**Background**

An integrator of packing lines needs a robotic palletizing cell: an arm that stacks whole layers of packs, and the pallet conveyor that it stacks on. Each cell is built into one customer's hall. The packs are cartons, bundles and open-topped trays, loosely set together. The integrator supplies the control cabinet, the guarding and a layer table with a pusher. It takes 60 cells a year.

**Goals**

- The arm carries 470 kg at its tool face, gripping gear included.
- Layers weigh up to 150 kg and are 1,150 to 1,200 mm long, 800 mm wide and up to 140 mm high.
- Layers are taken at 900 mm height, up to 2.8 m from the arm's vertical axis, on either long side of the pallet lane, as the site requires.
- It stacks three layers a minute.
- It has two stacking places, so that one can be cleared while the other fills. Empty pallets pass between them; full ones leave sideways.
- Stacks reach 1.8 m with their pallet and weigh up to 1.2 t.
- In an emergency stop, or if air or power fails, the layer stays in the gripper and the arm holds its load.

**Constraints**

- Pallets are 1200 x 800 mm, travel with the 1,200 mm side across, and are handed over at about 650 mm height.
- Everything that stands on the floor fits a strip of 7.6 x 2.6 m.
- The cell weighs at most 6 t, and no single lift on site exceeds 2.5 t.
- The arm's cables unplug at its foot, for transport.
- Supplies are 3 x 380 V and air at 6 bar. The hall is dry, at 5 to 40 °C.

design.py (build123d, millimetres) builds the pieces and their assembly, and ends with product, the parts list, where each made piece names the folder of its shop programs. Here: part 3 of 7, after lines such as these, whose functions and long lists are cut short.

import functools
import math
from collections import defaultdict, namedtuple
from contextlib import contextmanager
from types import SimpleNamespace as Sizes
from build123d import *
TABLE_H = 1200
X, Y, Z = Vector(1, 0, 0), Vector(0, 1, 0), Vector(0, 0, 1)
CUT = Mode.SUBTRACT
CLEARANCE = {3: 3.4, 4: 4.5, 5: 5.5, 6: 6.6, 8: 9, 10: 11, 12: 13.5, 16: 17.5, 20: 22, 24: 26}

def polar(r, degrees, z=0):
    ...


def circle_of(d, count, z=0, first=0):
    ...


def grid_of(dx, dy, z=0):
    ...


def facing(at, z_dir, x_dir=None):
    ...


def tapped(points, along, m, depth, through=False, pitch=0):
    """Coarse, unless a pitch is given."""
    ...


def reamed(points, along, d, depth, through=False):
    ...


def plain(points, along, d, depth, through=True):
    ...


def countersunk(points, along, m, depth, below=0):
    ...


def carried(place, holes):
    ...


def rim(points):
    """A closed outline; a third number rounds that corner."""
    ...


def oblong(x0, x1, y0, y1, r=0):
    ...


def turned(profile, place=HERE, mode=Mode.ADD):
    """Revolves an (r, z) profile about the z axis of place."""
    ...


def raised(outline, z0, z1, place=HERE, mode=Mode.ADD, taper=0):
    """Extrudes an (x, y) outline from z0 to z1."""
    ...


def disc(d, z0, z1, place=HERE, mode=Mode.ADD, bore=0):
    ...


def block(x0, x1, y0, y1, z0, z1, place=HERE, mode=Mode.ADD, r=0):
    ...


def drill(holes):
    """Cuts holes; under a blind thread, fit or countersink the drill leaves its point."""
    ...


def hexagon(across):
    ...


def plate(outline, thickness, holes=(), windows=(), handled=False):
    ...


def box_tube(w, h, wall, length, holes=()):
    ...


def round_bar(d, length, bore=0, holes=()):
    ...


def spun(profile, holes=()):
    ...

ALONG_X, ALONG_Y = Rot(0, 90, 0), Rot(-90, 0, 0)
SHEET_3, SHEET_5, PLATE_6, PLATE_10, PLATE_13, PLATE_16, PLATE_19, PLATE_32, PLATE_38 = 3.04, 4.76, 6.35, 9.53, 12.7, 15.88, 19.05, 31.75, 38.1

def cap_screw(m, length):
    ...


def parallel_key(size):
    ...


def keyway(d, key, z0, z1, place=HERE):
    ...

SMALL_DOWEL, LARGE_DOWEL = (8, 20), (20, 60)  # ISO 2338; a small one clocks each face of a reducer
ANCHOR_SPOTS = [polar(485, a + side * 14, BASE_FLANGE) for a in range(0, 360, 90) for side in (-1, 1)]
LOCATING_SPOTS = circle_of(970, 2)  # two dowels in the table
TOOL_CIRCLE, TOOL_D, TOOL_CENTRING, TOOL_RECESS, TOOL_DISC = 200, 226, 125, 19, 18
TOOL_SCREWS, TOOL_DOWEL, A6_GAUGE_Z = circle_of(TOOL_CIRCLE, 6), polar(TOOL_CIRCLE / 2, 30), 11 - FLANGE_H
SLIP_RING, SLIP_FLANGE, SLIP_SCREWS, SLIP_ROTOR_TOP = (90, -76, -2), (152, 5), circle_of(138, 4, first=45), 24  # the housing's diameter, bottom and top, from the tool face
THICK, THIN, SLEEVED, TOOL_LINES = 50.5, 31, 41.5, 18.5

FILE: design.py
HOLDERS = {"Conduit holder": Sizes(height=42, rings=[(0, SLEEVED)], tilt=0), "Rear holder": Sizes(height=42, rings=[(0, THICK)], tilt=0), "Elbow holder": Sizes(height=125, rings=[(0, THICK)], tilt=0),
           "Column holder": Sizes(height=46, rings=[(22, THICK), (-27, THIN)], tilt=0), "Shoulder holder": Sizes(height=115, rings=[(22, THICK), (-27, THIN)], tilt=0),
           "Outlet holder": Sizes(height=105, rings=[(22, THICK), (-27, THIN)], tilt=50), "Twin holder": Sizes(height=36, rings=[(19, THIN), (-19, THIN)], tilt=0),
           "Wrist holder": Sizes(height=36, rings=[(19, THIN), (-19, TOOL_LINES)], tilt=0), "Cable holder": Sizes(height=24, rings=[(0, TOOL_LINES)], tilt=0),
           "Coil holder": Sizes(height=75, rings=[(0, TOOL_LINES)], tilt=0), "Small coil holder": Sizes(height=75, rings=[(0, 9)], tilt=0)}  # these two keep the servo's spare turn clear of the end bar's ear


def ring_place(holder, k):
    return Pos(0, holder.rings[k][0], holder.height) * Rot(0, -holder.tilt, 0) * ALONG_X


def holder(name):
    h = HOLDERS[name]
    with BuildPart() as clamp:
        disc(10, -12, 0)
        disc(20, 0, h.height)
        for k, (_, bore) in enumerate(h.rings):
            disc(bore + 14, -12, 12, ring_place(h, k))
        for k, (_, bore) in enumerate(h.rings):
            disc(bore, -60, 60, ring_place(h, k), CUT)
    return clamp.part


POST_W, POST_L, POST_STUD_Z = 30, 122, 107
POST_HOLES = plain([(0, 0, 0)], Z, CLEARANCE[12], POST_L) + tapped([(POST_W, 0, POST_STUD_Z)], -X, 10, 13)


def make_holder_post():
    return plate(oblong(-POST_W / 2, POST_W, -POST_W / 2, POST_W / 2), POST_L, POST_HOLES)


# ---------------------------------------------------------------- table
TABLE, LEG, LEG_WALL, BEAM_H = (1950, 1480), 200, 8, 150
PAD_H, PAD_OUTLINE = 8, oblong(425, 505, -142, 142)  # four pads under the base, milled level after welding
PAD_HOLES, PAD_DOWEL = plain([(p.X, p.Y) for p in ANCHOR_SPOTS[:2]], Z, CLEARANCE[24], PAD_H), reamed([LOCATING_SPOTS[0] + Z * PAD_H], -Z, LARGE_DOWEL[0], PAD_H, True)
LEG_Z = (PLATE_38, TABLE_H - PAD_H - PLATE_32)
INNER_BEAM_X = 300
TOP_OUTLINE = oblong(-TABLE[0] / 2, TABLE[0] / 2, -TABLE[1] / 2, TABLE[1] / 2, 2 * LEG_WALL)
TOP_HOLES = tapped([(p.X, p.Y, PLATE_32) for p in ANCHOR_SPOTS], -Z, 24, PLATE_32, True) + reamed([p + Z * PLATE_32 for p in LOCATING_SPOTS], -Z, LARGE_DOWEL[0], PLATE_32, True)
FOOT_OUTLINE = oblong(-135, 265, -135, 265, 35)
FOOT_EARTH = Vector(-108, 165, PLATE_38)
FOOT_HOLES = plain([(200, 200), (200, 20), (20, 200)], Z, 24, PLATE_38) + plain([(0, 0)], Z, 10, PLATE_38) + tapped([FOOT_EARTH], -Z, 8, 14)
FOOT_RIB, KNEE = [(0, 0), (155, 0), (155, 30), (35, 160), (0, 160)], [(0, 0), (170, 0), (170, 50), (30, 190), (0, 190)]
BEAM_L = (TABLE[0] - 2 * LEG, TABLE[1] - 2 * LEG)


def vent(h, z=40):
    return plain([(0, -h / 2, z)], Y, 6, 10)


def make_table_top():
    return plate(TOP_OUTLINE, PLATE_32, TOP_HOLES, handled=True)


def make_base_pad():
    return plate(PAD_OUTLINE, PAD_H, PAD_HOLES + PAD_DOWEL)


def make_table_leg():
    return box_tube(LEG, LEG, LEG_WALL, LEG_Z[1] - LEG_Z[0])


def make_long_beam():
    return box_tube(LEG, BEAM_H, LEG_WALL, BEAM_L[0], vent(BEAM_H, 300))


def make_short_beam():
    return box_tube(LEG, BEAM_H, LEG_WALL, BEAM_L[1], vent(BEAM_H, 300))


def make_table_foot():
    return plate(FOOT_OUTLINE, PLATE_38, FOOT_HOLES)


def make_foot_rib():
    return plate(FOOT_RIB, PLATE_32)


def make_table_knee():
    return plate(KNEE, PLATE_32)


# ---------------------------------------------------------------- chains, sprockets and shafts
# The gripper's shafts are pinned, the conveyor's keyed to DIN 6885. bearing: how far the flange unit's balls, its housing and its locking collar stand off the mounting face
LIGHT, HEAVY = Sizes(name="Light", d=25, pin=6, hub=45, bearing=(14, 28, 36)), Sizes(name="Heavy", d=40, key=(12, 8, 36, 5), hub=65, bearing=(24, 38.5, 54.2))
SHAFT_PROUD = 4  # beyond a bearing's collar
HUB_L, CHAIN_W, TAKE_UP = 32, 18, 7  # bearings, idlers and motors slide so far each way in their slots
PIN_Z, KEY_Z = HUB_L - 11, (HUB_L - CHAIN_W / 2) / 2
HUB_THREAD = tapped([(0, -HEAVY.hub / 2, PIN_Z)], Y, 8, (HEAVY.hub - HEAVY.d) / 2 + 1, True)


def chain_teeth(r, teeth, thick):
    """r is the pitch radius; the chain's links lie on the shoulders beside the teeth."""
    shoulder = r - thick / 2
    with BuildPart(mode=Mode.PRIVATE) as wheel:
        disc(2 * shoulder, -CHAIN_W / 2, CHAIN_W / 2)
        raised([tuple(polar(shoulder + (0.55 * thick if k % 2 else 0.4), 180 * k / teeth))[:2] for k in range(2 * teeth)], -4, 4)
    return wheel.part


def sprocket(size, *teeth):
    with BuildPart() as wheel:
        add(chain_teeth(*teeth))
        disc(size.hub, 0, HUB_L)
        disc(size.d + 0.04, -CHAIN_W, HUB_L, mode=CUT)
        if size is HEAVY:
            keyway(size.d, size.key, -CHAIN_W, HUB_L, Rot(0, 0, 90))
        drill(HUB_THREAD if size is HEAVY else plain([(size.hub / 2, 0, PIN_Z)], -X, size.pin, size.hub))
    return wheel.part


def idler(hub, *teeth):
    """A sprocket on a sealed ball bearing of its own."""
    with BuildPart() as wheel:
        add(chain_teeth(*teeth))
        disc(2 * hub.m + 0.1, -CHAIN_W, CHAIN_W, mode=CUT)
        disc(2 * hub.m + 6.1, -5.05, 5.05, mode=CUT)
    return wheel.part


def idler_thread(hub):
    return tapped([(0, 0, hub.stand)], -Z, hub.m, hub.stand + CHAIN_W / 2, True)


def idler_hub(hub):
    r = hub.m
    return spun([(0, -CHAIN_W / 2), (r, -CHAIN_W / 2), (r, -5), (r + 3, -5), (r + 3, 5), (r, 5), (r, hub.stand), (0, hub.stand)], idler_thread(hub))


def wrapped(wheels, grow=0):
    """The outline round wheels (x, y, r), listed anticlockwise; one with a negative r presses on it from outside."""
    spans = []
    for (x0, y0, r0), (x1, y1, r1) in zip(wheels, wheels[1:] + wheels[:1]):
        a = math.degrees(math.atan2(y1 - y0, x1 - x0) - math.acos((r0 - r1) / math.hypot(x1 - x0, y1 - y0)))
        spans.append((Vector(x0, y0) + polar(r0 + grow, a), Vector(x1, y1) + polar(r1 + grow, a), a, Vector(x1, y1), r1 + grow))
    edges = []
    for (start, end, a, centre, r), following in zip(spans, spans[1:] + spans[:1]):
        wrap = (following[2] - a) % 360 - 360 * (r < 0)
        edges += [Edge.make_line(start, end), Edge.make_three_point_arc(end, centre + polar(r, a + wrap / 2), following[0])]
    return Face(Wire(edges))


def roller_chain(wheels, thick, waists=(), pins=(), side=1):
    with BuildPart() as chain:
        links = wrapped(wheels, thick / 2) - wrapped(wheels, -thick / 2)
        if waists:
            links -= [Face(rim([(x - 9, y + 1), (x, y - 4), (x + 9, y + 1)])) for x, y in waists]
        extrude(links, CHAIN_W / 2, both=True)
        extrude(wrapped(wheels, 0.1 * thick), 4.5, both=True, mode=CUT)
        for x, y, r in wheels:
            if r < 0:
                disc(0.2 * thick - 2 * r, -4.5, 4.5, Pos(x, y), CUT)
        if pins:
            with BuildSketch(Plane.XY.offset(side * CHAIN_W / 2)):
                with Locations(*pins):
                    Circle(ROLLER_PIN / 2)
            extrude(amount=side * ROLLER_PIN_L)
    return chain.part


BEARING_FOOT, BEARING_SPIGOT = 13, (70, 6)
ROUND_BOLTS, OVAL_BOLTS = circle_of(90, 4), circle_of(143.5, 2)  # UCFC205, and FYTB 40 to ISO 3228


def bearing_housing(size):
    r, (balls, height, _) = size.d / 2 + 5.55, size.bearing
    with BuildPart() as housing:
        if size is LIGHT:
            disc(115, 0, BEARING_FOOT)
            disc(BEARING_SPIGOT[0], -BEARING_SPIGOT[1], 0)
        else:
            raised([(-102, 0, 16), (0, -58, 51), (102, 0, 16), (0, 58, 51)], 0, BEARING_FOOT)
        turned([(0, 0), (r + 18, 0), (r + 16, height, 4), (0, height)])
        turned([(0, -10), (r, -10), (r, balls - 8), (r + 4, balls - 8), (r + 4, balls + 8), (r, balls + 8), (r, height), (0, height)], mode=CUT)
        drill(plain(ROUND_BOLTS, Z, 12, BEARING_FOOT) if size is LIGHT else plain(OVAL_BOLTS, Z, 14, BEARING_FOOT))
    return housing.part


def bearing_insert(size):
    r, (balls, _, collar) = size.d / 2 + 5.5, size.bearing
    back, z0, z1 = balls - 0.475 * size.d, balls - 7.95, balls + 7.95
    return spun([(size.d / 2, back), (r, back), (r, z0), (r + 4, z0), (r + 4, z1), (r, z1), (r, collar), (size.d / 2, collar)])


def cross_holes(size, places):
    return plain([(size.d / 2, 0, z) for z in places], -X, size.pin, size.d)


def pinned_shaft(span, pins=()):
    return spun(oblong(0, LIGHT.d / 2, *span), cross_holes(LIGHT, pins))


def key_place(z):
    return facing((0, HEAVY.d / 2 - HEAVY.key[3], z), Y, Z)


def keyed_shaft(span, keys):
    with BuildPart() as shaft:
        disc(HEAVY.d, *span)
        for z in keys:
            add(key_place(z) * parallel_key(HEAVY.key), mode=CUT)
    return shaft.part


def slots(spots, m, along, take_up=TAKE_UP):
    r = (CLEARANCE[m] + 0.5) / 2
    half = Vector(r, r) + along * take_up
    return [oblong(p.X - half.X, p.X + half.X, p.Y - half.Y, p.Y + half.Y, r - 1) for p in spots]


# ---------------------------------------------------------------- air cylinders, square to ISO 15552 (the end bar's compact, to ISO 21287) and round: the body's front is z = 0, the rod is drawn in
# dead: the body's length less the stroke; out: where the rod or its lock nut ends, or its eye stands; thread: size, pitch, and where it starts and ends (WH, WH + A)
# eyes: bore, widths at rod and rear, and how far the rear one stands off
CYLINDERS = {"Side": Sizes(bore=40, stroke=100, square=True, across=54, dead=105, rod=16, out=38.5, thread=(12, 1.25, 30, 54), eyes=None),
             "End": Sizes(bore=40, stroke=110, square=True, across=54, dead=45, rod=16, out=70, thread=None, eyes=None),
             "Stop": Sizes(bore=40, stroke=63, square=False, across=46, dead=100, rod=16, out=60, thread=None, eyes=(12, 16, 50, 16)),
             "Lift": Sizes(bore=80, stroke=160, square=True, across=95, dead=128, rod=22, out=120, thread=None, eyes=(20, 25, 25, 36))}
SHOULDER_SCREWS = {"Rod end screw": (12, 16, 10), "Trunnion screw": (12, 50, 10), "Lift screw": (20, 25, 16), "Toggle screw": (20, 50, 16), "Rest screw": (16, 50, 12)}
AIR_PRESSURE, PISTON_T = 0.6, 15
FRONT_SCREWS, CENTRING_BOSS = grid_of(38, 38), (35, 22, 4)  # ISO 15552, bore 40: TG; B, and its length at the front and at the rear
SLOT_SWITCH, SWITCH_SLOT_DEPTH = (6.4, 6, 30), 4
FRONT_THREADS = tapped(FRONT_SCREWS, -Z, 6, 16)
# An end cylinder is sold with a rod lock on its front: a spring in the cartridge shuts the jaws, and air opens them. holds: N either way
ROD_LOCK = Sizes(length=45, cartridge=24, reach=88, port=78, holds=1000)
LOCK_THREADS = carried(Pos(0, 0, ROD_LOCK.length), FRONT_THREADS)  # ISO 21287, bore 40: the same TG; its rod is tapped M8
ROD_END_THREAD, ROD_FLATS = tapped([(0, 0, CYLINDERS["End"].out)], -Z, 8, 16), (13, 6)
AT_CARTRIDGE = facing((0, 0, ROD_LOCK.length / 2), Y)


def cylinder_eye(bore, width, z):
    at = Pos(0, 0, z) * ALONG_X
    disc(2.2 * bore, 0.1 - width / 2, width / 2 - 0.1, at)
    disc(bore, -width, width, at, CUT)


def rod_end_link(kind, length):
    """Its eyes are those of that cylinder's rod."""
    bore, width = CYLINDERS[kind].eyes[:2]
    with BuildPart() as link:
        disc(bore, 0, length)
        raised(hexagon(bore + 1), length / 3, 2 * length / 3)
        for z in (0, length):
            cylinder_eye(bore, width, z)
    return link.part


def pin_to_pin(c):
    return c.eyes[3] + c.stroke + c.dead + c.out


def cylinder_body(kind):
    c = CYLINDERS[kind]
    length, cap, half = c.stroke + c.dead, (c.dead - PISTON_T) / 2, c.across / 2
    with BuildPart() as body:
        for z0, z1, inset in ((-length, 10 - length + cap / 2, 0), (-length, 0, 1.5), (-10 - cap / 2, 0, 0)):
            r = half - inset
            block(-r, r, -r, r, z0, z1, r=4 + 4 * inset) if c.square else disc(2 * r, z0, z1)
        if c.eyes:
            disc(c.rod, -length - c.eyes[3], -length)
            cylinder_eye(c.eyes[0], c.eyes[2], -length - c.eyes[3])
        elif c.thread:
            disc(CENTRING_BOSS[0], -length - CENTRING_BOSS[2], CENTRING_BOSS[1])
            block(-SLOT_SWITCH[0] / 2, SLOT_SWITCH[0] / 2, half - 1.5 - SWITCH_SLOT_DEPTH, half, 10 - length + cap / 2, -10 - cap / 2, mode=CUT)
            drill(FRONT_THREADS + plain([p - Z * length for p in FRONT_SCREWS], Z, 10, 4) + plain([p - Z * length for p in FRONT_SCREWS], Z, 6, 16))
        else:
            block(-half, half, -half, half, 0, ROD_LOCK.length, r=4)
            disc(ROD_LOCK.cartridge, 0, ROD_LOCK.reach, AT_CARTRIDGE)
            drill(LOCK_THREADS)
        disc(c.bore + 0.1, cap - length, -cap, mode=CUT)
        disc(c.rod + 0.1, -cap, c.out, mode=CUT)
    return body.part


def cylinder_rod(kind):
    c = CYLINDERS[kind]
    back = -c.stroke - (c.dead + PISTON_T) / 2
    with BuildPart() as rod:
        disc(c.bore, back, back + PISTON_T)
        if c.eyes:
            disc(c.rod - 0.4, c.out - 30, c.out)
            disc(c.rod, back, c.out - 20)
            cylinder_eye(*c.eyes[:2], c.out)
        elif c.thread:
            m, _, shoulder, tip = c.thread
            disc(c.rod, back, shoulder)
            disc(m, shoulder, tip)
            raised(hexagon(c.rod + 3), c.out - m / 2, c.out)
        else:
            disc(c.rod, back, c.out)
            for side in (-1, 1):
                block(-c.rod, c.rod, side * ROD_FLATS[0] / 2, side * c.rod, c.out - ROD_FLATS[1], c.out, mode=CUT)
            drill(ROD_END_THREAD)
    return rod.part


# ---------------------------------------------------------------- layer gripper: the tool face is z = 0; side plates are drawn in (y, z)
# A layer of 1125 to 1210 by 790 to 940, up to 160 high, is pushed in at +y under the raised stop. The stop swings down, three bars square the layer, and the floor of rollers is drawn away under it.
SIDE_X, SIDE_TOP, SIDE_BOTTOM = 520, -87, -477
SIDE_OUT = SIDE_X + PLATE_13
SIDE_OUTLINE = [(-818, SIDE_BOTTOM, 25), (818, SIDE_BOTTOM, 25), (738, SIDE_TOP, 70), (-738, SIDE_TOP, 70)]
BEAMS_Y, GRIP_BEAM = (-190, 150), (80, 60)
BEAM_Z = -PLATE_19 - GRIP_BEAM[1] / 2
CURTAIN_SHAFT, CURTAIN_R, CURTAIN_TEETH, CURTAIN_CHAIN, CHAIN_X = (662, -168), 52.7, 26, 12, 508  # 08B chain
CURTAIN_OPEN = 1450  # degrees of the drive shaft
CORNER, CORNER_R, CORNER_TEETH, STOP_SHAFT, TIE_BAR, TIE_BAR_D = (700, -405), 35, 17, Vector(486, -242), (786, -452), 40
ROLLER_D, ROLLER_WALL, ROLLER_PITCH, ROLLER_COUNT, ROLLER_PIN, ROLLER_PIN_L = 40, 2, 50.8, 26, 4.45, 15
ROLLER_Z, PLUG_COLLAR, PLUG_BORE, PLUG_D = CORNER[1] - CORNER_R, 3, 4.6, ROLLER_D - 2 * ROLLER_WALL + 0.06  # the plugs are pressed in, and turn on the chains' pins
ROLLER_L = 2 * (CHAIN_X - CHAIN_W / 2 - PLUG_COLLAR - 0.5)
ROLLERS_Y = [(k - (ROLLER_COUNT - 1) / 2) * ROLLER_PITCH for k in range(ROLLER_COUNT)]
PLUG_PROFILE = [(PLUG_BORE / 2, -PLUG_COLLAR), (ROLLER_D / 2, -PLUG_COLLAR), (ROLLER_D / 2, 0), (PLUG_D / 2, 0), (PLUG_D / 2, 12), (PLUG_D / 2 - 1, 14), (PLUG_BORE / 2, 14)]
# The tensioner is drawn where 276 links are taut. Above that its slot gives 7 mm of slack to close the chain; below, it takes up 30, more than a pair of links.
TENSION_SLOT, TENSION_TRAVEL, TENSIONER_SPAN, CURTAIN_HUB = Vector(-71, -139), 14, 98, Sizes(m=10, stand=SIDE_X - CHAIN_X)
TENSIONER = TENSION_SLOT + Y * 7.5
CURTAIN_WHEELS = [(*CURTAIN_SHAFT, CURTAIN_R), (TENSIONER.X + TENSIONER_SPAN, CURTAIN_SHAFT[1], CURTAIN_R), (TENSIONER.X, TENSIONER.Y, -CORNER_R), (TENSIONER.X - TENSIONER_SPAN, CURTAIN_SHAFT[1], CURTAIN_R),
                  (-CURTAIN_SHAFT[0], CURTAIN_SHAFT[1], CURTAIN_R), (-CORNER[0], CORNER[1], CORNER_R), (*CORNER, CORNER_R)]
CURTAIN_IDLERS = CURTAIN_WHEELS[1:4] + CURTAIN_WHEELS[5:]
TENSION_TOP, TENSION_SCREWS = 16, [Vector(x, -51) for x in (-24, 24)]
TENSION_PLATE, TENSION_SLOTS, TENSION_BORE = oblong(-40, 40, -80, TENSION_TOP, 5), slots(TENSION_SCREWS, 8, Y, TENSION_TRAVEL), plain([(0, 0)], Z, CLEARANCE[10], PLATE_10)
# two jack screws with lock nuts push the plate down
JACK_AT, JACK_H, JACK_L, JACK_FIXINGS = Vector(TENSION_SLOT.X, -95), 22, 80, [Vector(x, -2) for x in (-31, 31)]
JACK_BLOCK, JACK_SPOTS = oblong(-40, 40, -JACK_H / 2, JACK_H / 2, 3), [Vector(x, JACK_H / 2, 6) for x in (-20, 20)]
JACK_BLOCK_HOLES = plain(JACK_FIXINGS, Z, CLEARANCE[6], PLATE_16) + tapped(JACK_SPOTS, -Y, 8, JACK_H, True)
TRACK_T, TOP_TRACK_Y = 20, 415
BOTTOM_TRACK, BOTTOM_TRACK_SCREWS = oblong(-690, 690, SIDE_BOTTOM + 3, ROLLER_Z - CURTAIN_CHAIN / 2 - 0.3, 4), [(k * ROLLER_PITCH, -461) for k in range(-12, 13, 4)]
TOP_TRACK, TOP_TRACK_SCREWS = oblong(-180, 180, -142, CURTAIN_SHAFT[1] + CURTAIN_R - CURTAIN_CHAIN / 2 - 0.3, 4), [(y, -132) for y in (-130, 0, 130)]
END_TRACK, END_TRACK_SCREWS = [(744, -415, 4), (786, -415, 4), (745, -165, 4), (723, -165, 4)], [(761, -385), (738, -195)]
# side bars: each is pushed by one cylinder and guided by two rods. The collars on these are set SIDE_NIP under half the layer's width, so both bars clamp the layer
# and neither pushes it further than that past the middle; a switch on each cylinder reads that it has arrived
LAYER, SIDE_BAR_X, SIDE_CYLINDER_Z, GUIDE_ROD, BUSH_L, STOP_COLLAR = (1200, 800), 491, -389, (20, 220), 80, (40, 15)  # a Euro pallet's layer
SIDE_TRAVEL, SIDE_NIP = SIDE_BAR_X - LAYER[1] / 2, 3
COLLAR_SLIT, COLLAR_SCREW = 1.6, Vector(14.5, 6, STOP_COLLAR[1] / 2)
COLLAR_THREAD = tapped([(COLLAR_SCREW.X, -COLLAR_SLIT / 2, COLLAR_SCREW.Z)], -Y, 6, 16, True)
GUIDE_ROD_SPOTS, BUSH_SCREWS = [Vector(y, -382) for y in (-275, 275)], circle_of(43, 4, first=45)
SIDE_BAR = oblong(-500, 500, -415, -335, 4)
SIDE_BAR_HOLES = countersunk(GUIDE_ROD_SPOTS, Z, 10, PLATE_16, 0.5) + tapped([(0, SIDE_CYLINDER_Z)], Z, 12, PLATE_16, True, pitch=CYLINDERS["Side"].thread[1])
GUIDE_ROD_HOLES = tapped([(0, 0)], Z, 10, 20)
CYLINDER_PLATE, CYLINDER_PLATE_SCREWS = oblong(-34, 34, -60, 60, 5), grid_of(36, 100)
CYLINDER_PLATE_HOLES = plain(CYLINDER_PLATE_SCREWS, Z, CLEARANCE[8], PLATE_13) + plain(FRONT_SCREWS, Z, CLEARANCE[6], PLATE_13)
CYLINDER_PLATE_BORE = plain([(0, 0)], Z, CENTRING_BOSS[0] + 0.3, PLATE_13)
# end bar: its ears slide in the side plates, and two cylinders pull it; it stands END_BAR_IN from its open place
# The layer stands on free rollers, so the cylinders' rod locks shut once it is squared, and stay shut, with or without air, until it is set down
END_TUBE, END_BAR_Y, END_BAR_IN, END_BAR_L, EAR_Z, END_CYLINDER_X, EAR_Y = (30, 50, 3), -665, 60, 984, -383, 560, (5, 26)
EAR_ROOT, EAR_NECK, EAR_LUG, EAR_TIP, VANE_X = 420, (474, 496), Vector(546, -6), 584, (552, 576)
END_EAR = [(EAR_ROOT, -END_TUBE[0]), (EAR_NECK[1], -END_TUBE[0]), (EAR_NECK[1], EAR_Y[0], 3), (EAR_LUG.X, EAR_Y[0], 3), (EAR_LUG.X, EAR_LUG.Y, 3), (EAR_TIP, EAR_LUG.Y, 3),
           (EAR_TIP, EAR_Y[1], 3), (EAR_NECK[0], EAR_Y[1], 10), (EAR_NECK[0], 0, 3), (EAR_ROOT, 0)]
# A steel flag hangs under the front ear, so that ear and rod pass 10 or more over the switches. Its short vane covers "open" or, at the end of the stroke, "empty";
# its long vane covers "held" from 11 to 96 of the stroke, which is a layer of 1210 to 1125
SHORT_VANE, LONG_VANE, END_FLAG_SCREWS = (5, 24), (-63, 33), [Vector(VANE_X[1], y) for y in (1, 17)]
END_FLAG = [(VANE_X[0] - 8, SHORT_VANE[0], 2), (VANE_X[1] - 8, SHORT_VANE[0], 2), (VANE_X[1] - 8, LONG_VANE[0], 2), (EAR_TIP, LONG_VANE[0], 2),
            (EAR_TIP, LONG_VANE[1], 2), (VANE_X[1] - 8, LONG_VANE[1], 2), (VANE_X[1] - 8, SHORT_VANE[1], 2), (VANE_X[0] - 8, SHORT_VANE[1], 2)]
END_FLAG_HOLES = countersunk(END_FLAG_SCREWS, Z, 5, PLATE_10)
END_EAR_HOLES = plain([(END_CYLINDER_X, EAR_Y[1], PLATE_13 / 2)], -Y, CLEARANCE[8], EAR_Y[1] - EAR_LUG.Y) + tapped(END_FLAG_SCREWS, Z, 5, PLATE_13, True)
EAR_WAY = (END_BAR_Y + EAR_Y[0] - 2, END_BAR_Y + CYLINDERS["End"].stroke + EAR_Y[1] + 2)
END_CYLINDER_Y = EAR_WAY[1] - 2 + CYLINDERS["End"].out
SLIDE_T, SLIDE, SLIDE_SCREWS = 10, oblong(EAR_WAY[0] - 14, EAR_WAY[1] + 6, EAR_Z - 20, EAR_Z + 26, 4), [(y, EAR_Z + 16) for y in (-640, -540)]
SLIDE_SLOT, SLIDE_HOLES = [oblong(*EAR_WAY, EAR_Z - 6.6, EAR_Z + 6.6, 1)], plain(SLIDE_SCREWS, Z, CLEARANCE[6], SLIDE_T)
BRACKET_H, BRACKET_AXIS, BRACKET_Y = 58, Vector(END_CYLINDER_X - SIDE_OUT, 0), END_CYLINDER_Y - ROD_LOCK.length - PLATE_16 / 2
BRACKET_SCREWS, LOCK_SCREWS = [Vector(BRACKET_H, z, PLATE_16 / 2) for z in (-32, 32)], [BRACKET_AXIS + p + Z * PLATE_16 for p in FRONT_SCREWS]
CYLINDER_BRACKET, CYLINDER_BRACKET_BORE = oblong(0, BRACKET_H, -42, 42), plain([BRACKET_AXIS], Z, CYLINDERS["End"].rod + 2, PLATE_16)
CYLINDER_BRACKET_HOLES = countersunk(LOCK_SCREWS, -Z, 6, PLATE_16) + plain(BRACKET_SCREWS, -X, CLEARANCE[8], BRACKET_H)
# layer stop, about its shaft and swung down
BAR_TUBE, STOP_SWING, STOP_THROW, STOP_BAR_AT, STOP_ARM_X, STOP_FLAG_R = (25, 50, 3), 65, 80, Vector(82.5, -123), 487, 112
STOP_PIN = polar(STOP_THROW / 2 / math.sin(math.radians(STOP_SWING / 2)), 90 - STOP_SWING / 2)
# A toggle locks it: the cylinder swings a rocker up from plumb until it lies on a pin, 4 degrees past the line of its link. A layer's push then only presses the rocker on that pin,
# with or without air
TOGGLE_ARM, TOGGLE_LINK, TOGGLE_SWING, TOGGLE_TRAVEL, ROCKER_R, REST_ARM = 60, 100, 94, 60, (24, 14), 50
TOGGLE_AT = STOP_SHAFT + STOP_PIN - X * (TOGGLE_ARM + TOGGLE_LINK)
TOGGLE_KNEE, TOGGLE_EYE = -Y * TOGGLE_ARM, polar(TOGGLE_TRAVEL / 2 / math.sin(math.radians(TOGGLE_SWING / 2)), -90 - TOGGLE_SWING / 2)
ROCKER_BACK = TOGGLE_SWING - math.degrees(math.asin((ROCKER_R[0] - ROCKER_R[1]) / TOGGLE_ARM))  # the way its back looks when it is locked
TOGGLE_REST = TOGGLE_AT + polar(ROCKER_R[0] + SHOULDER_SCREWS["Rest screw"][0] / 2, ROCKER_BACK) + polar(REST_ARM, ROCKER_BACK - 90)
TOGGLE_HUB, TOGGLE_BUSH = (32, 49.5), (23, 20, 20)
ROCKER_BORE, ROCKER_HOLES = plain([(0, 0)], Z, TOGGLE_HUB[0] + 0.3, PLATE_13), tapped([TOGGLE_KNEE, TOGGLE_EYE], Z, 10, PLATE_13, True)
TOGGLE_HUB_BORE = reamed([(0, 0)], Z, TOGGLE_BUSH[0], TOGGLE_HUB[1], True)
STOP_PIVOT = TOGGLE_AT + TOGGLE_EYE - X * pin_to_pin(CYLINDERS["Stop"])
STOP_BAR_L, STOP_FLAG_TURN = 2 * (STOP_ARM_X - PLATE_13), math.degrees(math.atan2(STOP_BAR_AT.Y, STOP_BAR_AT.X))
STOP_ARM_BORE, STOP_ARM_HOLES = plain([(0, 0)], Z, LIGHT.d + 0.3, PLATE_13), tapped([STOP_PIN], Z, 10, PLATE_13, True)
# proximity switches, M12x1: they see steel at 4 and aluminium at 1.6
SWITCH_REACH, SIDE_SWITCH = 24.5, Vector(-200, -402)
STOP_FLAG = (20, SIDE_OUT - SWITCH_REACH - STOP_ARM_X - 2)
STOP_SWITCHES = [STOP_SHAFT + polar(STOP_FLAG_R, STOP_FLAG_TURN + turn) for turn in (0, STOP_SWING)]
END_SWITCHES = {"end_open": (VANE_X[0], -655), "end_held": (VANE_X[1], -626), "end_empty": (VANE_X[0], -537)}
SWITCH_RAIL_W, RAIL_SCREWS_Y, SWITCH_RAIL_Z = 55, (-595, -559), EAR_Z - PLATE_13 / 2 - PLATE_10 - 2 - SWITCH_REACH
SWITCH_RAIL = oblong(0, SWITCH_RAIL_W, EAR_WAY[0] - 8, EAR_WAY[1] + 4)
RAIL_SCREWS = [(SWITCH_RAIL_W, y, PLATE_13 / 2) for y in RAIL_SCREWS_Y]
SWITCH_RAIL_HOLES = tapped([(x - SIDE_OUT, y) for x, y in END_SWITCHES.values()], Z, 12, PLATE_13, True, pitch=1) + plain(RAIL_SCREWS, -X, CLEARANCE[6], SWITCH_RAIL_W)
# two steel flags ride on the front chain: the first stands under a switch when the floor is shut, the second passes one to slow it and stands under the last when it is open
FLAG_L, FLAG_X, BRIDGES_Y, BRIDGE_SWITCH, BRIDGE_SCREW = 14, 491, (-537, 572), 38, 62
CURTAIN_SWITCHES = (BRIDGES_Y[0] + BRIDGE_SWITCH, BRIDGES_Y[1] - BRIDGE_SWITCH, BRIDGES_Y[1] + BRIDGE_SWITCH)
FLAG_SPOTS = [Vector(CURTAIN_SWITCHES[0], CURTAIN_SHAFT[1] + CURTAIN_R), Vector(-CURTAIN_SHAFT[0], CURTAIN_SHAFT[1]) + polar(CURTAIN_R, 124.6)]
FLAG_HOLES = reamed([(0, 0)], Z, ROLLER_PIN - 0.05, FLAG_L, True)
SWITCH_BRIDGE, BRIDGE_SCREWS = oblong(FLAG_X - 16, SIDE_OUT, -80, 80, 4), [Vector(SIDE_X + PLATE_13 / 2, s * BRIDGE_SCREW) for s in (-1, 1)]
SWITCH_BRIDGE_HOLES = tapped([(FLAG_X, s * BRIDGE_SWITCH) for s in (-1, 1)], Z, 12, PLATE_19, True, pitch=1) + plain(BRIDGE_SCREWS, Z, CLEARANCE[6], PLATE_19)
GEARBOX_SCREWS = circle_of(150, 4, first=45)
POST_OUTLINE, POST_TOP_SCREWS, POST_LOW_SCREWS = oblong(-40, 40, -150, -15, 12), [(y, BEAM_Z) for y in (-20, 20)], [(y, z) for y in (-22, 22) for z in (-103, -135)]
VALVE_BOX, VALVE_BOX_AT, VALVE_BOX_SCREWS = (190, 140, 85), (186, -160), [Vector(x, -30) for x in (-105, 105)]
SIDE_WINDOWS = [oblong(-560, -20, -325, -217, 22), oblong(20, 376, -318, -240, 22), oblong(-26, 26, SIDE_CYLINDER_Z - 26, SIDE_CYLINDER_Z + 26, 5), oblong(*EAR_WAY, EAR_Z - 8, EAR_Z + 8, 1.5),
                *slots([TENSION_SLOT], 12, Y, TENSION_TRAVEL), SlotArc(CenterArc(STOP_SHAFT, STOP_FLAG_R, STOP_FLAG_TURN - 10, STOP_SWING + 20), 12.8).wire()]
BEARING_SPOTS = [Vector(-CURTAIN_SHAFT[0], CURTAIN_SHAFT[1]), Vector(CURTAIN_SHAFT), STOP_SHAFT]
GRIP_CLAMPS = [Vector(60, -215), Vector(-110, -345), Vector(-370, -345), Vector(-559, -452)]
SIDE_TIES = [Vector(y, z) for y, z in ((-440, -460), (-130, -460), (90, -460), (370, -440), (390, -200))]
SIDE_BORES = (plain(BEARING_SPOTS, Z, BEARING_SPIGOT[0] + 0.5, PLATE_13) + plain([(s * CORNER[0], -368) for s in (-1, 1)], Z, 40, PLATE_13)
              + plain([STOP_SHAFT + STOP_PIN.rotate(Axis.Z, STOP_SWING)], Z, 20, PLATE_13))  # the last lets the screw of the stop's rod end in
SIDE_HOLES = (tapped([c + p for c in BEARING_SPOTS for p in ROUND_BOLTS] + [(y + u, v) for y in BEAMS_Y for u, v in POST_LOW_SCREWS] + GRIP_CLAMPS + [STOP_PIVOT], Z, 10, PLATE_13, True)
              + tapped([BEARING_SPOTS[0] + p for p in GEARBOX_SCREWS[2:] + GEARBOX_SCREWS[:1]] + [TENSION_SLOT + p for p in TENSION_SCREWS] + [p + Y * SIDE_CYLINDER_Z for p in CYLINDER_PLATE_SCREWS]
                       + [(BRACKET_Y, EAR_Z + p.Y) for p in BRACKET_SCREWS], Z, 8, PLATE_13, True)
              + tapped(BOTTOM_TRACK_SCREWS + [(s * TOP_TRACK_Y + y, z) for s in (-1, 1) for y, z in TOP_TRACK_SCREWS] + [(s * y, z) for s in (-1, 1) for y, z in END_TRACK_SCREWS] + SLIDE_SCREWS
                       + [Vector(VALVE_BOX_AT) + p for p in VALVE_BOX_SCREWS]
                       + [(y, SWITCH_RAIL_Z + PLATE_13 / 2) for y in RAIL_SCREWS_Y] + [JACK_AT + p for p in JACK_FIXINGS], Z, 6, PLATE_13, True) + tapped([TOGGLE_AT], Z, 16, PLATE_13, True)
              + tapped([c + p for c in GUIDE_ROD_SPOTS for p in BUSH_SCREWS], Z, 5, PLATE_13, True) + tapped([SIDE_SWITCH], Z, 12, PLATE_13, True, pitch=1) + tapped([TOGGLE_REST], Z, 12, PLATE_13, True)
              + tapped([(y + p.Y, SIDE_TOP, PLATE_13 / 2) for y in BRIDGES_Y for p in BRIDGE_SCREWS], -Y, 6, 14) + plain(GUIDE_ROD_SPOTS, Z, GUIDE_ROD[0] + 2, PLATE_13)
              + plain([(s * TIE_BAR[0], TIE_BAR[1]) for s in (-1, 1)] + [(y, z) for y, z, r in CURTAIN_IDLERS if r > 0], Z, CLEARANCE[10], PLATE_13))
ADAPTER_OUTLINE = oblong(-260, 260, BEAMS_Y[0] - 40, BEAMS_Y[1] + 40, 15)
ADAPTER_SCREWS_X, HAND_CLAMP, HOSE_CLIP_X = (-170, -90, 90, 170), Vector(240, 0, 0), 380
ADAPTER_HOLES = (plain(TOOL_SCREWS, Z, CLEARANCE[12], PLATE_19) + plain([(x, y) for x in ADAPTER_SCREWS_X for y in BEAMS_Y], Z, CLEARANCE[10], PLATE_19)
                 + tapped([HAND_CLAMP], Z, 10, PLATE_19, True) + tapped(SLIP_SCREWS, Z, 5, PLATE_19, True))
ADAPTER_DOWEL, ADAPTER_BORE = reamed([TOOL_DOWEL], Z, 12, PLATE_19, True), plain([(0, 0)], Z, TOOL_CENTRING, PLATE_19)
RING_R = (52, TOOL_CENTRING / 2 + 0.045, TOOL_CENTRING / 2 - 0.02)  # the adapter's spigot: bore, press seat, pilot
RING_PROFILE = [(RING_R[0], -PLATE_19), (RING_R[1] - 1, -PLATE_19), (RING_R[1], 1 - PLATE_19), (RING_R[1], -3), (RING_R[2], -1), (RING_R[2], 6), (RING_R[2] - 1, 7), (RING_R[0], 7)]
GUARD_OUTLINE, GUARD_SCREWS = oblong(-150, 230, BEAMS_Y[0] - 15, BEAMS_Y[1] + 15, 10), [Vector(x, y) for x in (-130, 210) for y in BEAMS_Y]  # keeps the slip ring's lines off the open curtain
GUARD_HOLES = plain(GUARD_SCREWS, Z, CLEARANCE[6], SHEET_3)
GRIP_BEAM_HOLES = ([h for s in (-1, 1) for h in tapped([(y, 0, s * SIDE_OUT) for y, _ in POST_TOP_SCREWS], Z * -s, 10, 26)]
                   + tapped([(0, GRIP_BEAM[1] / 2, x) for x in (*ADAPTER_SCREWS_X, HOSE_CLIP_X, -HOSE_CLIP_X)], -Y, 10, 24) + tapped([(0, -GRIP_BEAM[1] / 2, p.X) for p in GUARD_SCREWS[::2]], Y, 6, 15))

def grip_beam_section():
    """A T-slot extrusion: its outline, and its four hollows."""
    w, h = GRIP_BEAM[0] / 2, GRIP_BEAM[1] / 2
    slot = lambda v: [(w, v - 4), (w - 3, v - 4), (w - 3, v - 7), (w - 9, v - 7), (w - 9, v + 7), (w - 3, v + 7), (w - 3, v + 4), (w, v + 4)]
    side = [(w, -h), *slot(-15), *slot(15), (w, h)]
    return side + [(-u, -v) for u, v in side], [[(i * u, j * v) for u, v in ((10, 11), (27, 11), (27, 26), (10, 26))] for i in (-1, 1) for j in (-1, 1)]


def make_gripper_beam():
    outline, hollows = grip_beam_section()
    with BuildPart() as beam:
        raised(outline, -SIDE_OUT, SIDE_OUT)
        for hollow in hollows:
            raised(hollow, -SIDE_OUT, SIDE_OUT, mode=CUT)
        drill(GRIP_BEAM_HOLES)
    return beam.part


def make_cable_guard():
    return plate(GUARD_OUTLINE, SHEET_3, GUARD_HOLES)


def make_side_plate():
    return plate(SIDE_OUTLINE, PLATE_13, SIDE_BORES + SIDE_HOLES, SIDE_WINDOWS, handled=True)


def make_adapter_plate():
    return plate(ADAPTER_OUTLINE, PLATE_19, ADAPTER_HOLES + ADAPTER_DOWEL + ADAPTER_BORE, handled=True)


def make_centring_ring():
    return spun(RING_PROFILE)


BEAM_POST_HOLES = plain(POST_TOP_SCREWS + POST_LOW_SCREWS, Z, CLEARANCE[10], PLATE_13)


def make_beam_post():
    return plate(POST_OUTLINE, PLATE_13, BEAM_POST_HOLES)


TIE_BAR_HOLES = tapped([(0, 0, 0)], Z, 10, 26) + tapped([(0, 0, 2 * SIDE_X)], -Z, 10, 26)


def make_tie_bar():
    return round_bar(TIE_BAR_D, 2 * SIDE_X, holes=TIE_BAR_HOLES)


GEARBOX_L, GEARBOX_PIN = 112, 124
CURTAIN_PINS = [side * (CHAIN_X - PIN_Z) for side in (-1, 1)]
GRIP_SHAFT_END = SIDE_OUT + LIGHT.bearing[2] + SHAFT_PROUD
SHAFTS = {"Curtain drive shaft": ((-GRIP_SHAFT_END, SIDE_OUT + GEARBOX_PIN + 12), CURTAIN_PINS + [SIDE_OUT + GEARBOX_PIN]), "Curtain idler shaft": ((-GRIP_SHAFT_END, GRIP_SHAFT_END), CURTAIN_PINS)}


def make_curtain_drive_shaft():
    return pinned_shaft(*SHAFTS["Curtain drive shaft"])


def make_curtain_idler_shaft():
    return pinned_shaft(*SHAFTS["Curtain idler shaft"])


def make_stop_shaft():
    return pinned_shaft((-GRIP_SHAFT_END, GRIP_SHAFT_END))


def make_curtain_roller():
    return round_bar(ROLLER_D, ROLLER_L, ROLLER_D - 2 * ROLLER_WALL)


def make_roller_plug():
    return spun(PLUG_PROFILE)


def track_holes(spots):
    """Countersunk on both faces, so that a track fits either side plate."""
    return countersunk(spots, Z, 6, TRACK_T / 2 + 1) + countersunk([(y, z, TRACK_T) for y, z in spots], -Z, 6, TRACK_T / 2 + 1)


BOTTOM_TRACK_HOLES, TOP_TRACK_HOLES, END_TRACK_HOLES = map(track_holes, (BOTTOM_TRACK_SCREWS, TOP_TRACK_SCREWS, END_TRACK_SCREWS))


def make_top_track():
    return plate(TOP_TRACK, TRACK_T, TOP_TRACK_HOLES)


def make_bottom_track():
    return plate(BOTTOM_TRACK, TRACK_T, BOTTOM_TRACK_HOLES)


def make_end_track():
    return plate(END_TRACK, TRACK_T, END_TRACK_HOLES)


def curtain_chain(side):
    """Its extended pins point inward; the front chain has two more, for the flags."""
    top = CURTAIN_SHAFT[1] + CURTAIN_R + CURTAIN_CHAIN / 2
    waists = [(y, top) for y in (k * ROLLER_PITCH / 2 for k in range(-25, 26)) if abs(y - TENSIONER.X) > TENSIONER_SPAN + 10]
    return roller_chain(CURTAIN_WHEELS, CURTAIN_CHAIN, waists, [Vector(y, ROLLER_Z) for y in ROLLERS_Y] + FLAG_SPOTS * (side > 0), -side)


def make_curtain_flag():
    return round_bar(ROLLER_D, FLAG_L, holes=FLAG_HOLES)


def make_tension_plate():
    return plate(TENSION_PLATE, PLATE_10, TENSION_BORE, TENSION_SLOTS)


def make_jack_block():
    return plate(JACK_BLOCK, PLATE_16, JACK_BLOCK_HOLES)


def make_switch_bridge():
    return plate(SWITCH_BRIDGE, PLATE_19, SWITCH_BRIDGE_HOLES)


def make_switch_rail():
    return plate(SWITCH_RAIL, PLATE_13, SWITCH_RAIL_HOLES)


def make_side_bar():
    return plate(SIDE_BAR, PLATE_16, SIDE_BAR_HOLES)


def make_guide_rod():
    return round_bar(*GUIDE_ROD, holes=GUIDE_ROD_HOLES)


def make_cylinder_plate():
    return plate(CYLINDER_PLATE, PLATE_13, CYLINDER_PLATE_BORE + CYLINDER_PLATE_HOLES)


def linear_bush():
    bore = GUIDE_ROD[0] / 2 + 0.02
    return spun([(bore, 0), (27, 0), (27, 8), (16, 8), (16, BUSH_L), (bore, BUSH_L)], plain(BUSH_SCREWS, Z, CLEARANCE[5], 8))


def stop_collar():
    """A slit ring."""
    d, width = STOP_COLLAR
    with BuildPart() as collar:
        disc(d, 0, width, bore=GUIDE_ROD[0])
        block(0, d, -COLLAR_SLIT / 2, COLLAR_SLIT / 2, 0, width, mode=CUT)
        disc(10.5, 0, d, facing(COLLAR_SCREW, Y), CUT)
        drill(plain([COLLAR_SCREW], -Y, CLEARANCE[6], COLLAR_SCREW.Y) + COLLAR_THREAD)
    return collar.part


def slot_switch():
    w, h, length = SLOT_SWITCH
    with BuildPart() as switch:
        block(-w / 2, w / 2, 0, h, -length / 2, length / 2)
    return switch.part


def make_end_bar():
    return box_tube(*END_TUBE, END_BAR_L)


def make_end_ear():
    return plate(END_EAR, PLATE_13, END_EAR_HOLES)


def make_end_flag():
    return plate(END_FLAG, PLATE_10, END_FLAG_HOLES)


def make_ear_slide():
    return plate(SLIDE, SLIDE_T, SLIDE_HOLES, SLIDE_SLOT)


def make_cylinder_bracket():
    return plate(CYLINDER_BRACKET, PLATE_16, CYLINDER_BRACKET_BORE + CYLINDER_BRACKET_HOLES)


def stop_arm_outline():
    hub = (0, 0, 22)
    return (wrapped([hub, (STOP_BAR_AT.X, STOP_BAR_AT.Y, 28)]) + wrapped([hub, (STOP_PIN.X, STOP_PIN.Y, 14)])).faces()[0].outer_wire()


def make_stop_arm():
    return plate(stop_arm_outline(), PLATE_13, STOP_ARM_BORE + STOP_ARM_HOLES)


STOP_BAR_VENT = vent(BAR_TUBE[1])


def make_stop_bar():
    return box_tube(*BAR_TUBE, STOP_BAR_L, STOP_BAR_VENT)


def make_stop_flag():
    return round_bar(*STOP_FLAG)


def rocker_outline():
    hub, tip = ROCKER_R
    return wrapped([(0, 0, hub), (TOGGLE_EYE.X, TOGGLE_EYE.Y, tip), (TOGGLE_KNEE.X, TOGGLE_KNEE.Y, tip)]).outer_wire()


def make_toggle_rocker():
    return plate(rocker_outline(), PLATE_13, ROCKER_BORE + ROCKER_HOLES)


def make_toggle_hub():
    return round_bar(*TOGGLE_HUB, holes=TOGGLE_HUB_BORE)


WORM_Y, SERVO_X, SERVO_SIDE = 50, (112, 275), 92
AT_WORM, WORM_END = Pos(0, WORM_Y, GEARBOX_L / 2 + 10) * ALONG_X, -76
WORM_CAP, WORM_SEAL, WORM_SEAL_Z = (47, 7), (68, 7, 40), GEARBOX_L - 9
SERVO_SOCKETS = [Vector(x, WORM_Y - SERVO_SIDE / 2 - 26, GEARBOX_L / 2 + 10) for x in (165, 255)]


def worm_gearbox():
    with BuildPart() as box:
        block(-72, 72, -72, 72, 0, 10, r=12)
        disc(BEARING_SPIGOT[0], -3, 0)
        disc(96, 10, 34)
        block(-68, 72, -72, 96, 34, GEARBOX_L - 6, r=12)
        block(-62, 66, -66, 90, GEARBOX_L - 12, GEARBOX_L, mode=CUT, r=6)
        raised([(-84, 0, 38), (0, -84, 38), (84, 0, 38), (0, 96, 34)], GEARBOX_L - 12, GEARBOX_L - 4)
        turned([(WORM_SEAL[0] / 2, GEARBOX_L - 6), (56, GEARBOX_L - 6), (54, GEARBOX_L), (WORM_SEAL[0] / 2, GEARBOX_L)])
        disc(WORM_SEAL[0], WORM_SEAL_Z, GEARBOX_L, mode=CUT)
        drill(plain(circle_of(94, 8, GEARBOX_L, 22.5), -Z, 6.8, 10, False))
        for spot in circle_of(122, 4, GEARBOX_L - 4):
            add(Pos(spot) * cap_screw(5, 4))
        for z in range(44, GEARBOX_L - 14, 12):
            block(-76, -60, -58, 10, z, z + 5)
        disc(58, WORM_END, SERVO_X[0] - 10, AT_WORM)
        disc(WORM_CAP[0], WORM_END, WORM_END + WORM_CAP[1], AT_WORM, CUT)
        block(-50, 50, -50, 50, SERVO_X[0] - 12, SERVO_X[0], AT_WORM, r=8)
        turned([(0, -3), (20.05, -3), (20.05, 50), (36, 50), (36, 80), (20.05, 80), (20.05, GEARBOX_L), (0, GEARBOX_L)], mode=CUT)
        drill(plain(GEARBOX_SCREWS, Z, CLEARANCE[8], 10))
        drill(plain([p + Z * 11 for p in GEARBOX_SCREWS], Z, 18, GEARBOX_L))
    return box.part


def worm_wheel():
    bore, hub = LIGHT.d / 2 + 0.02, LIGHT.hub / 2
    return spun([(bore, 2), (20, 2), (20, 50.05), (35.5, 50.05), (35.5, 79.95), (20, 79.95), (20, GEARBOX_L + 1), (hub, GEARBOX_L + 1), (hub, GEARBOX_PIN + 10), (bore, GEARBOX_PIN + 10)],
                plain([(hub, 0, GEARBOX_PIN)], -X, LIGHT.pin, LIGHT.hub))


def curtain_servo():
    half = SERVO_SIDE / 2
    with BuildPart() as servo:
        block(-half, half, -half, half, SERVO_X[0], SERVO_X[1] - 45, AT_WORM, r=14)
        disc(SERVO_SIDE - 6, SERVO_X[0], SERVO_X[1], AT_WORM)
        for mouth in SERVO_SOCKETS:
            disc(21, 0, 40, facing(mouth, Y))
    return servo.part


VALVE_BOX_PORTS = ([(Vector(x, VALVE_BOX[1] / 2 + 16, z), Y) for x in (-40, 0, 40) for z in (50, 78)]
                   + [(Vector(x, -VALVE_BOX[1] / 2 - 16, z), -Y) for x in range(-70, 71, 35) for z in (38, 60, 82)]
                   + [(Vector(-72, VALVE_BOX[1] / 2 + 16, 50), Y), (Vector(-VALVE_BOX[0] / 2 - 16, -50, 82), -X)]
                   + [(Vector(72, VALVE_BOX[1] / 2 + 16, 50), Y), (Vector(-VALVE_BOX[0] / 2 - 16, -50, 50), -X)])


def proximity_switch():
    with BuildPart() as switch:
        disc(12, -SWITCH_REACH, SWITCH_REACH)
        raised(hexagon(17), 0, 4)
    return switch.part


def valve_box():
    (w, h, deep), foot = VALVE_BOX, 25
    with BuildPart() as box:
        block(-w / 2, w / 2, -h / 2, h / 2, foot, foot + deep - 16, r=8)
        block(-w / 2 - 1, w / 2 + 1, -h / 2 - 1, h / 2 + 1, foot + deep - 16, foot + deep, r=9)
        for p in VALVE_BOX_SCREWS:
            block(p.X - 12, p.X + 12, p.Y - 12, p.Y + 12, 0, foot + 4, r=3)
        for mouth, out in VALVE_BOX_PORTS:
            raised(hexagon(17), 0, 17, facing(mouth, -out))
        drill(plain(VALVE_BOX_SCREWS, Z, CLEARANCE[6], foot + 4))
    return box.part


# ---------------------------------------------------------------- pallet conveyor: four sections along y, for pallets that ride with their 1200 across
CONVEYOR_AT, SECTION_PITCH = Vector(48, -88), 1644
STRAND_X, AXLE_Z, PALLET_R, PALLET_TEETH, PALLET_LINKS = 480, 570, 76, 25, 178
PALLET_PITCH, PALLET_CHAIN = 19.05, 16  # 12B chain
AXLE_Y = (PALLET_LINKS - PALLET_TEETH) * PALLET_PITCH / 4
RAIL, RAIL_L, RAIL_Z, STRIP = (50, 120, 4), 1270, 566, (40, 11.8)
TUBE, FLAT_TUBE, SKIRT = (80, 80, 3), (80, 60, 3), (40, 80, 3)
LEG_X, LEG_Y, OUTER_LEG_X, POST_Z = 590, 465, 690, (95, 614)
CHEEK_X = STRAND_X + RAIL[0] / 2
CHEEK_OUTLINE = [(-190, -58, 6), (91, -58, 6), (91, 45, 6), (30, 45, 4), (30, -23, 20), (-30, -23, 20), (-30, 45, 4), (-190, 45, 6)]
NUT_PLATE = [(-86, -38, 20), (86, -38, 20), (86, 15, 6), (23, 15, 4), (23, -23, 20), (-23, -23, 20), (-23, 15, 4), (-86, 15, 6)]
NUT_PLATE_HOLES = tapped(OVAL_BOLTS, Z, 12, PLATE_13, True)
STRIP_SCREWS, STRIP_WEAR = range(-500, 501, 250), 2  # close enough that a warm strip stays flat on its rail
CROSS_Z, STRETCHER_Z, TIE_Y, TIE_Z = 230, 135, 365, 540
DRIVE_X, DRIVE_R, DRIVE_TEETH, DRIVE_LINKS, DRIVE_DROP = 415, 45.8, 15, 50, 190
DRIVE_AT = (math.sqrt(((DRIVE_LINKS - DRIVE_TEETH) * PALLET_PITCH / 2) ** 2 - DRIVE_DROP ** 2) - AXLE_Y, AXLE_Z - DRIVE_DROP)
MOTOR_PLATE, MOTOR_FEET = oblong(-100, 100, -100, 100, 8), grid_of(130, 150)
MOTOR_X, MOTOR_FLOOR = 290, CROSS_Z + TUBE[1] / 2 + PLATE_10
AXLE_END = CHEEK_X + PLATE_10 + HEAVY.bearing[2] + SHAFT_PROUD
PIVOT_PLATE_X = OUTER_LEG_X - TUBE[0] / 2
AXLE_KEYS = [KEY_Z - STRAND_X, DRIVE_X - KEY_Z, STRAND_X - KEY_Z]
SHAFTS.update({"Conveyor shaft": ((-AXLE_END, AXLE_END), AXLE_KEYS), "Transfer shaft": ((3 - PIVOT_PLATE_X, PIVOT_PLATE_X - 3), AXLE_KEYS)})
LANE_X, GUIDE_Z, GUIDE, GUIDE_L = 644, 725, (32, 2), {"long": 1620, "short": 510}  # over the chains nothing stands nearer to the middle than LANE_X
LEG_CAP = oblong(-40, 40, -40, 40, 6)
LEG_CAP_HOLES = tapped([(0, 0)], Z, 16, PLATE_19, True)
GUIDE_BRACKET = [(LEG_X + 40, 550), (LEG_X + 50, 550), (LANE_X + 36, 630, 20), (LANE_X + 36, GUIDE_Z - GUIDE[0] / 2), (LANE_X + 6, GUIDE_Z - GUIDE[0] / 2), (LANE_X + 6, 635, 10), (LEG_X + 40, 614)]
# The outer sections are transfers: their rails swing about the drive shaft, and sink between the driven rollers of a bed, which takes pallets in and out at -x.
BED_X, BED_Y, COMB_Y, OUTER_LEG_Y, BED_LEG_TOP, SKIRT_Z = 775, (-200, 900), (-200, 870), -750, 520, 495
BED_TOP = BED_LEG_TOP + PLATE_19
BED_ROLLERS_X, BED_ROLLER_D, BED_ROLLER_Z, BED_ROLLER_R, BED_ROLLER_TEETH = [192 * k for k in range(-4, 5)], 76, 602, 30.8, 10
BED_ROLLER_L = COMB_Y[1] - COMB_Y[0] - PLATE_10
BED_CHAIN_Y, BED_MOTOR_X = COMB_Y[1] - PLATE_10 / 2 - CHAIN_W, 600
# An idler wraps the bed's chain 132 degrees round its driver. It is drawn where 186 links are taut; the rest of its slot takes up 48 mm, more than a pair of links
BED_IDLER, BED_IDLER_SLOT, BED_HUB = Vector(-629.5, 505), (620, 20), Sizes(m=20, stand=CHAIN_W)
BED_WHEELS = [(BED_ROLLERS_X[-1], BED_ROLLER_Z, BED_ROLLER_R), (BED_ROLLERS_X[0], BED_ROLLER_Z, BED_ROLLER_R), (BED_IDLER.X, BED_IDLER.Y, -DRIVE_R), (-BED_MOTOR_X, DRIVE_AT[1], DRIVE_R)]
COMB_SLOTS = slots([Vector(s * BED_IDLER_SLOT[0], BED_IDLER.Y) for s in (-1, 1)], BED_HUB.m, X, BED_IDLER_SLOT[1])
BED_ROLLER_THREADS = tapped([(0, 0, 0)], Z, 10, 20) + tapped([(0, 0, BED_ROLLER_L)], -Z, 10, 20)
# rollers and chains run the pallet into the corner of two fences, where it is stacked
FENCE, FENCE_Z, FENCE_POSTS_X, FENCE_SCREWS_Z, PALLET_EYE_Z = (40, 40, 2), 755, (LANE_X + 20, 288), (560, 605), 656
FENCE_ARM = -2 * CONVEYOR_AT.Y  # the near bed's end fence stands in on two arms, so that both pallets lie equally far from A1 and the arm reaches over a stack of 2000
FENCE_POST = oblong(-20, 20, BED_TOP + 4, FENCE_Z + FENCE[1] / 2, 3)
FENCE_POST_HOLES = plain([(0, z) for z in FENCE_SCREWS_Z], Z, CLEARANCE[10], PLATE_13) + tapped([(0, PALLET_EYE_Z)], Z, 12, PLATE_13, True, pitch=1)
CHAIN_KEEPER = oblong(-800, 800, -FENCE[0], 0, 3)  # holds the chain down on the rollers' teeth
COMB_HOLES = plain([(x, BED_ROLLER_Z) for x in BED_ROLLERS_X], Z, CLEARANCE[10], PLATE_10) + tapped([(s * x, z) for s in (-1, 1) for x in FENCE_POSTS_X for z in FENCE_SCREWS_Z], Z, 10, PLATE_10, True)
PIVOT_PLATE, PIVOT_PLATE_HOLES = oblong(-100, 90, BED_TOP - AXLE_Z, 115, 8), plain(OVAL_BOLTS, Z, CLEARANCE[12], PLATE_13)
LINK_BAR, LINK_BAR_HOLES = oblong(-100, AXLE_Y + COMB_Y[0] - PLATE_10 / 2, -20, 20), plain(OVAL_BOLTS, Z, CLEARANCE[12], PLATE_10)
SHORT_GUIDE_D, SHORT_GUIDE_Y, GUIDE_ARMS_Y = 20, -770, (-528, -399)
GUIDE_ARM = [(CHEEK_X, 540), (655, 612, 20), (700, 632, 20), (700, GUIDE_Z + 10, 8), (LANE_X + SHORT_GUIDE_D, GUIDE_Z + 10), (LANE_X + SHORT_GUIDE_D, 644, 8), (CHEEK_X, 616)]
PALLET_HUB, IDLER_CHEEK, IDLER_SLOT = Sizes(m=20, stand=RAIL[0] / 2), oblong(-190, 36, -45, 45, 10), slots([Vector()], 20, X)
# lift: an air cylinder turns a shaft whose cranks and links stand in line when the rails are level
LIFT_AT, LIFT_CRANK, LIFT_LINK, LIFT_SWING, LIFT_SLOPE, LEVER_X, LIFT_BEAM_X = Vector(430, 275), 80, 120, 62, 22, 250, 320
TRANSFER_TIES_Y, TRANSFER_TIE_Z, LIFT_SHAFT_END = (-300, LIFT_AT.X), 530, LIFT_BEAM_X + PLATE_13 + HEAVY.bearing[2] + SHAFT_PROUD
LIFT_TIP = polar(CYLINDERS["Lift"].stroke / 2 / math.sin(math.radians(LIFT_SWING / 2)), 90 + LIFT_SLOPE - LIFT_SWING / 2)
LIFT_PIVOT = LIFT_AT + LIFT_TIP.rotate(Axis.Z, LIFT_SWING) - polar(pin_to_pin(CYLINDERS["Lift"]), LIFT_SLOPE)
LIFT_PIN = LIFT_AT + Y * (LIFT_CRANK + LIFT_LINK)
LEVER_BORE, LEVER_HOLES, LUG_HOLES = plain([(0, 0)], Z, HEAVY.d + 0.4, PLATE_19), tapped([LIFT_TIP, Y * LIFT_CRANK], Z, 16, PLATE_19, True), tapped([(0, 0)], Z, 16, PLATE_19, True)
LUG_TOP, LUG_BACK = TRANSFER_TIE_Z - FLAT_TUBE[1] / 2 - LIFT_PIN.Y, BED_Y[0] + TUBE[0] / 2 - LIFT_PIVOT.X
LIFT_LUG, CYLINDER_LUG = [(-20, -19, 18), (20, -19, 18), (32, LUG_TOP), (-32, LUG_TOP)], [(LUG_BACK, -5), (-20, -24), (24, -24, 20), (24, 20, 20), (LUG_BACK, 60)]
LIFT_VALVE_AT, LIFT_BEAM_Y = Vector(60, CROSS_Z), (BED_Y[0] + TUBE[0] / 2, BED_Y[1] - TUBE[0] / 2)

LIFT_BEAM = [(LIFT_BEAM_Y[0], 196), (LIFT_AT.X, 160, 200), (LIFT_BEAM_Y[1], 196), (LIFT_BEAM_Y[1], 264), (LIFT_AT.X + 90, 305, 40), (LIFT_AT.X + 23, 305, 4), (LIFT_AT.X + 23, LIFT_AT.Y - 23, 20),
             (LIFT_AT.X - 23, LIFT_AT.Y - 23, 20), (LIFT_AT.X - 23, 305, 4), (LIFT_AT.X - 90, 305, 40), (LIFT_BEAM_Y[0], 264)]
LIFT_BEAM_HOLES = tapped([LIFT_AT + p for p in OVAL_BOLTS], Z, 12, PLATE_13, True) + tapped([LIFT_VALVE_AT], Z, 10, PLATE_13, True)
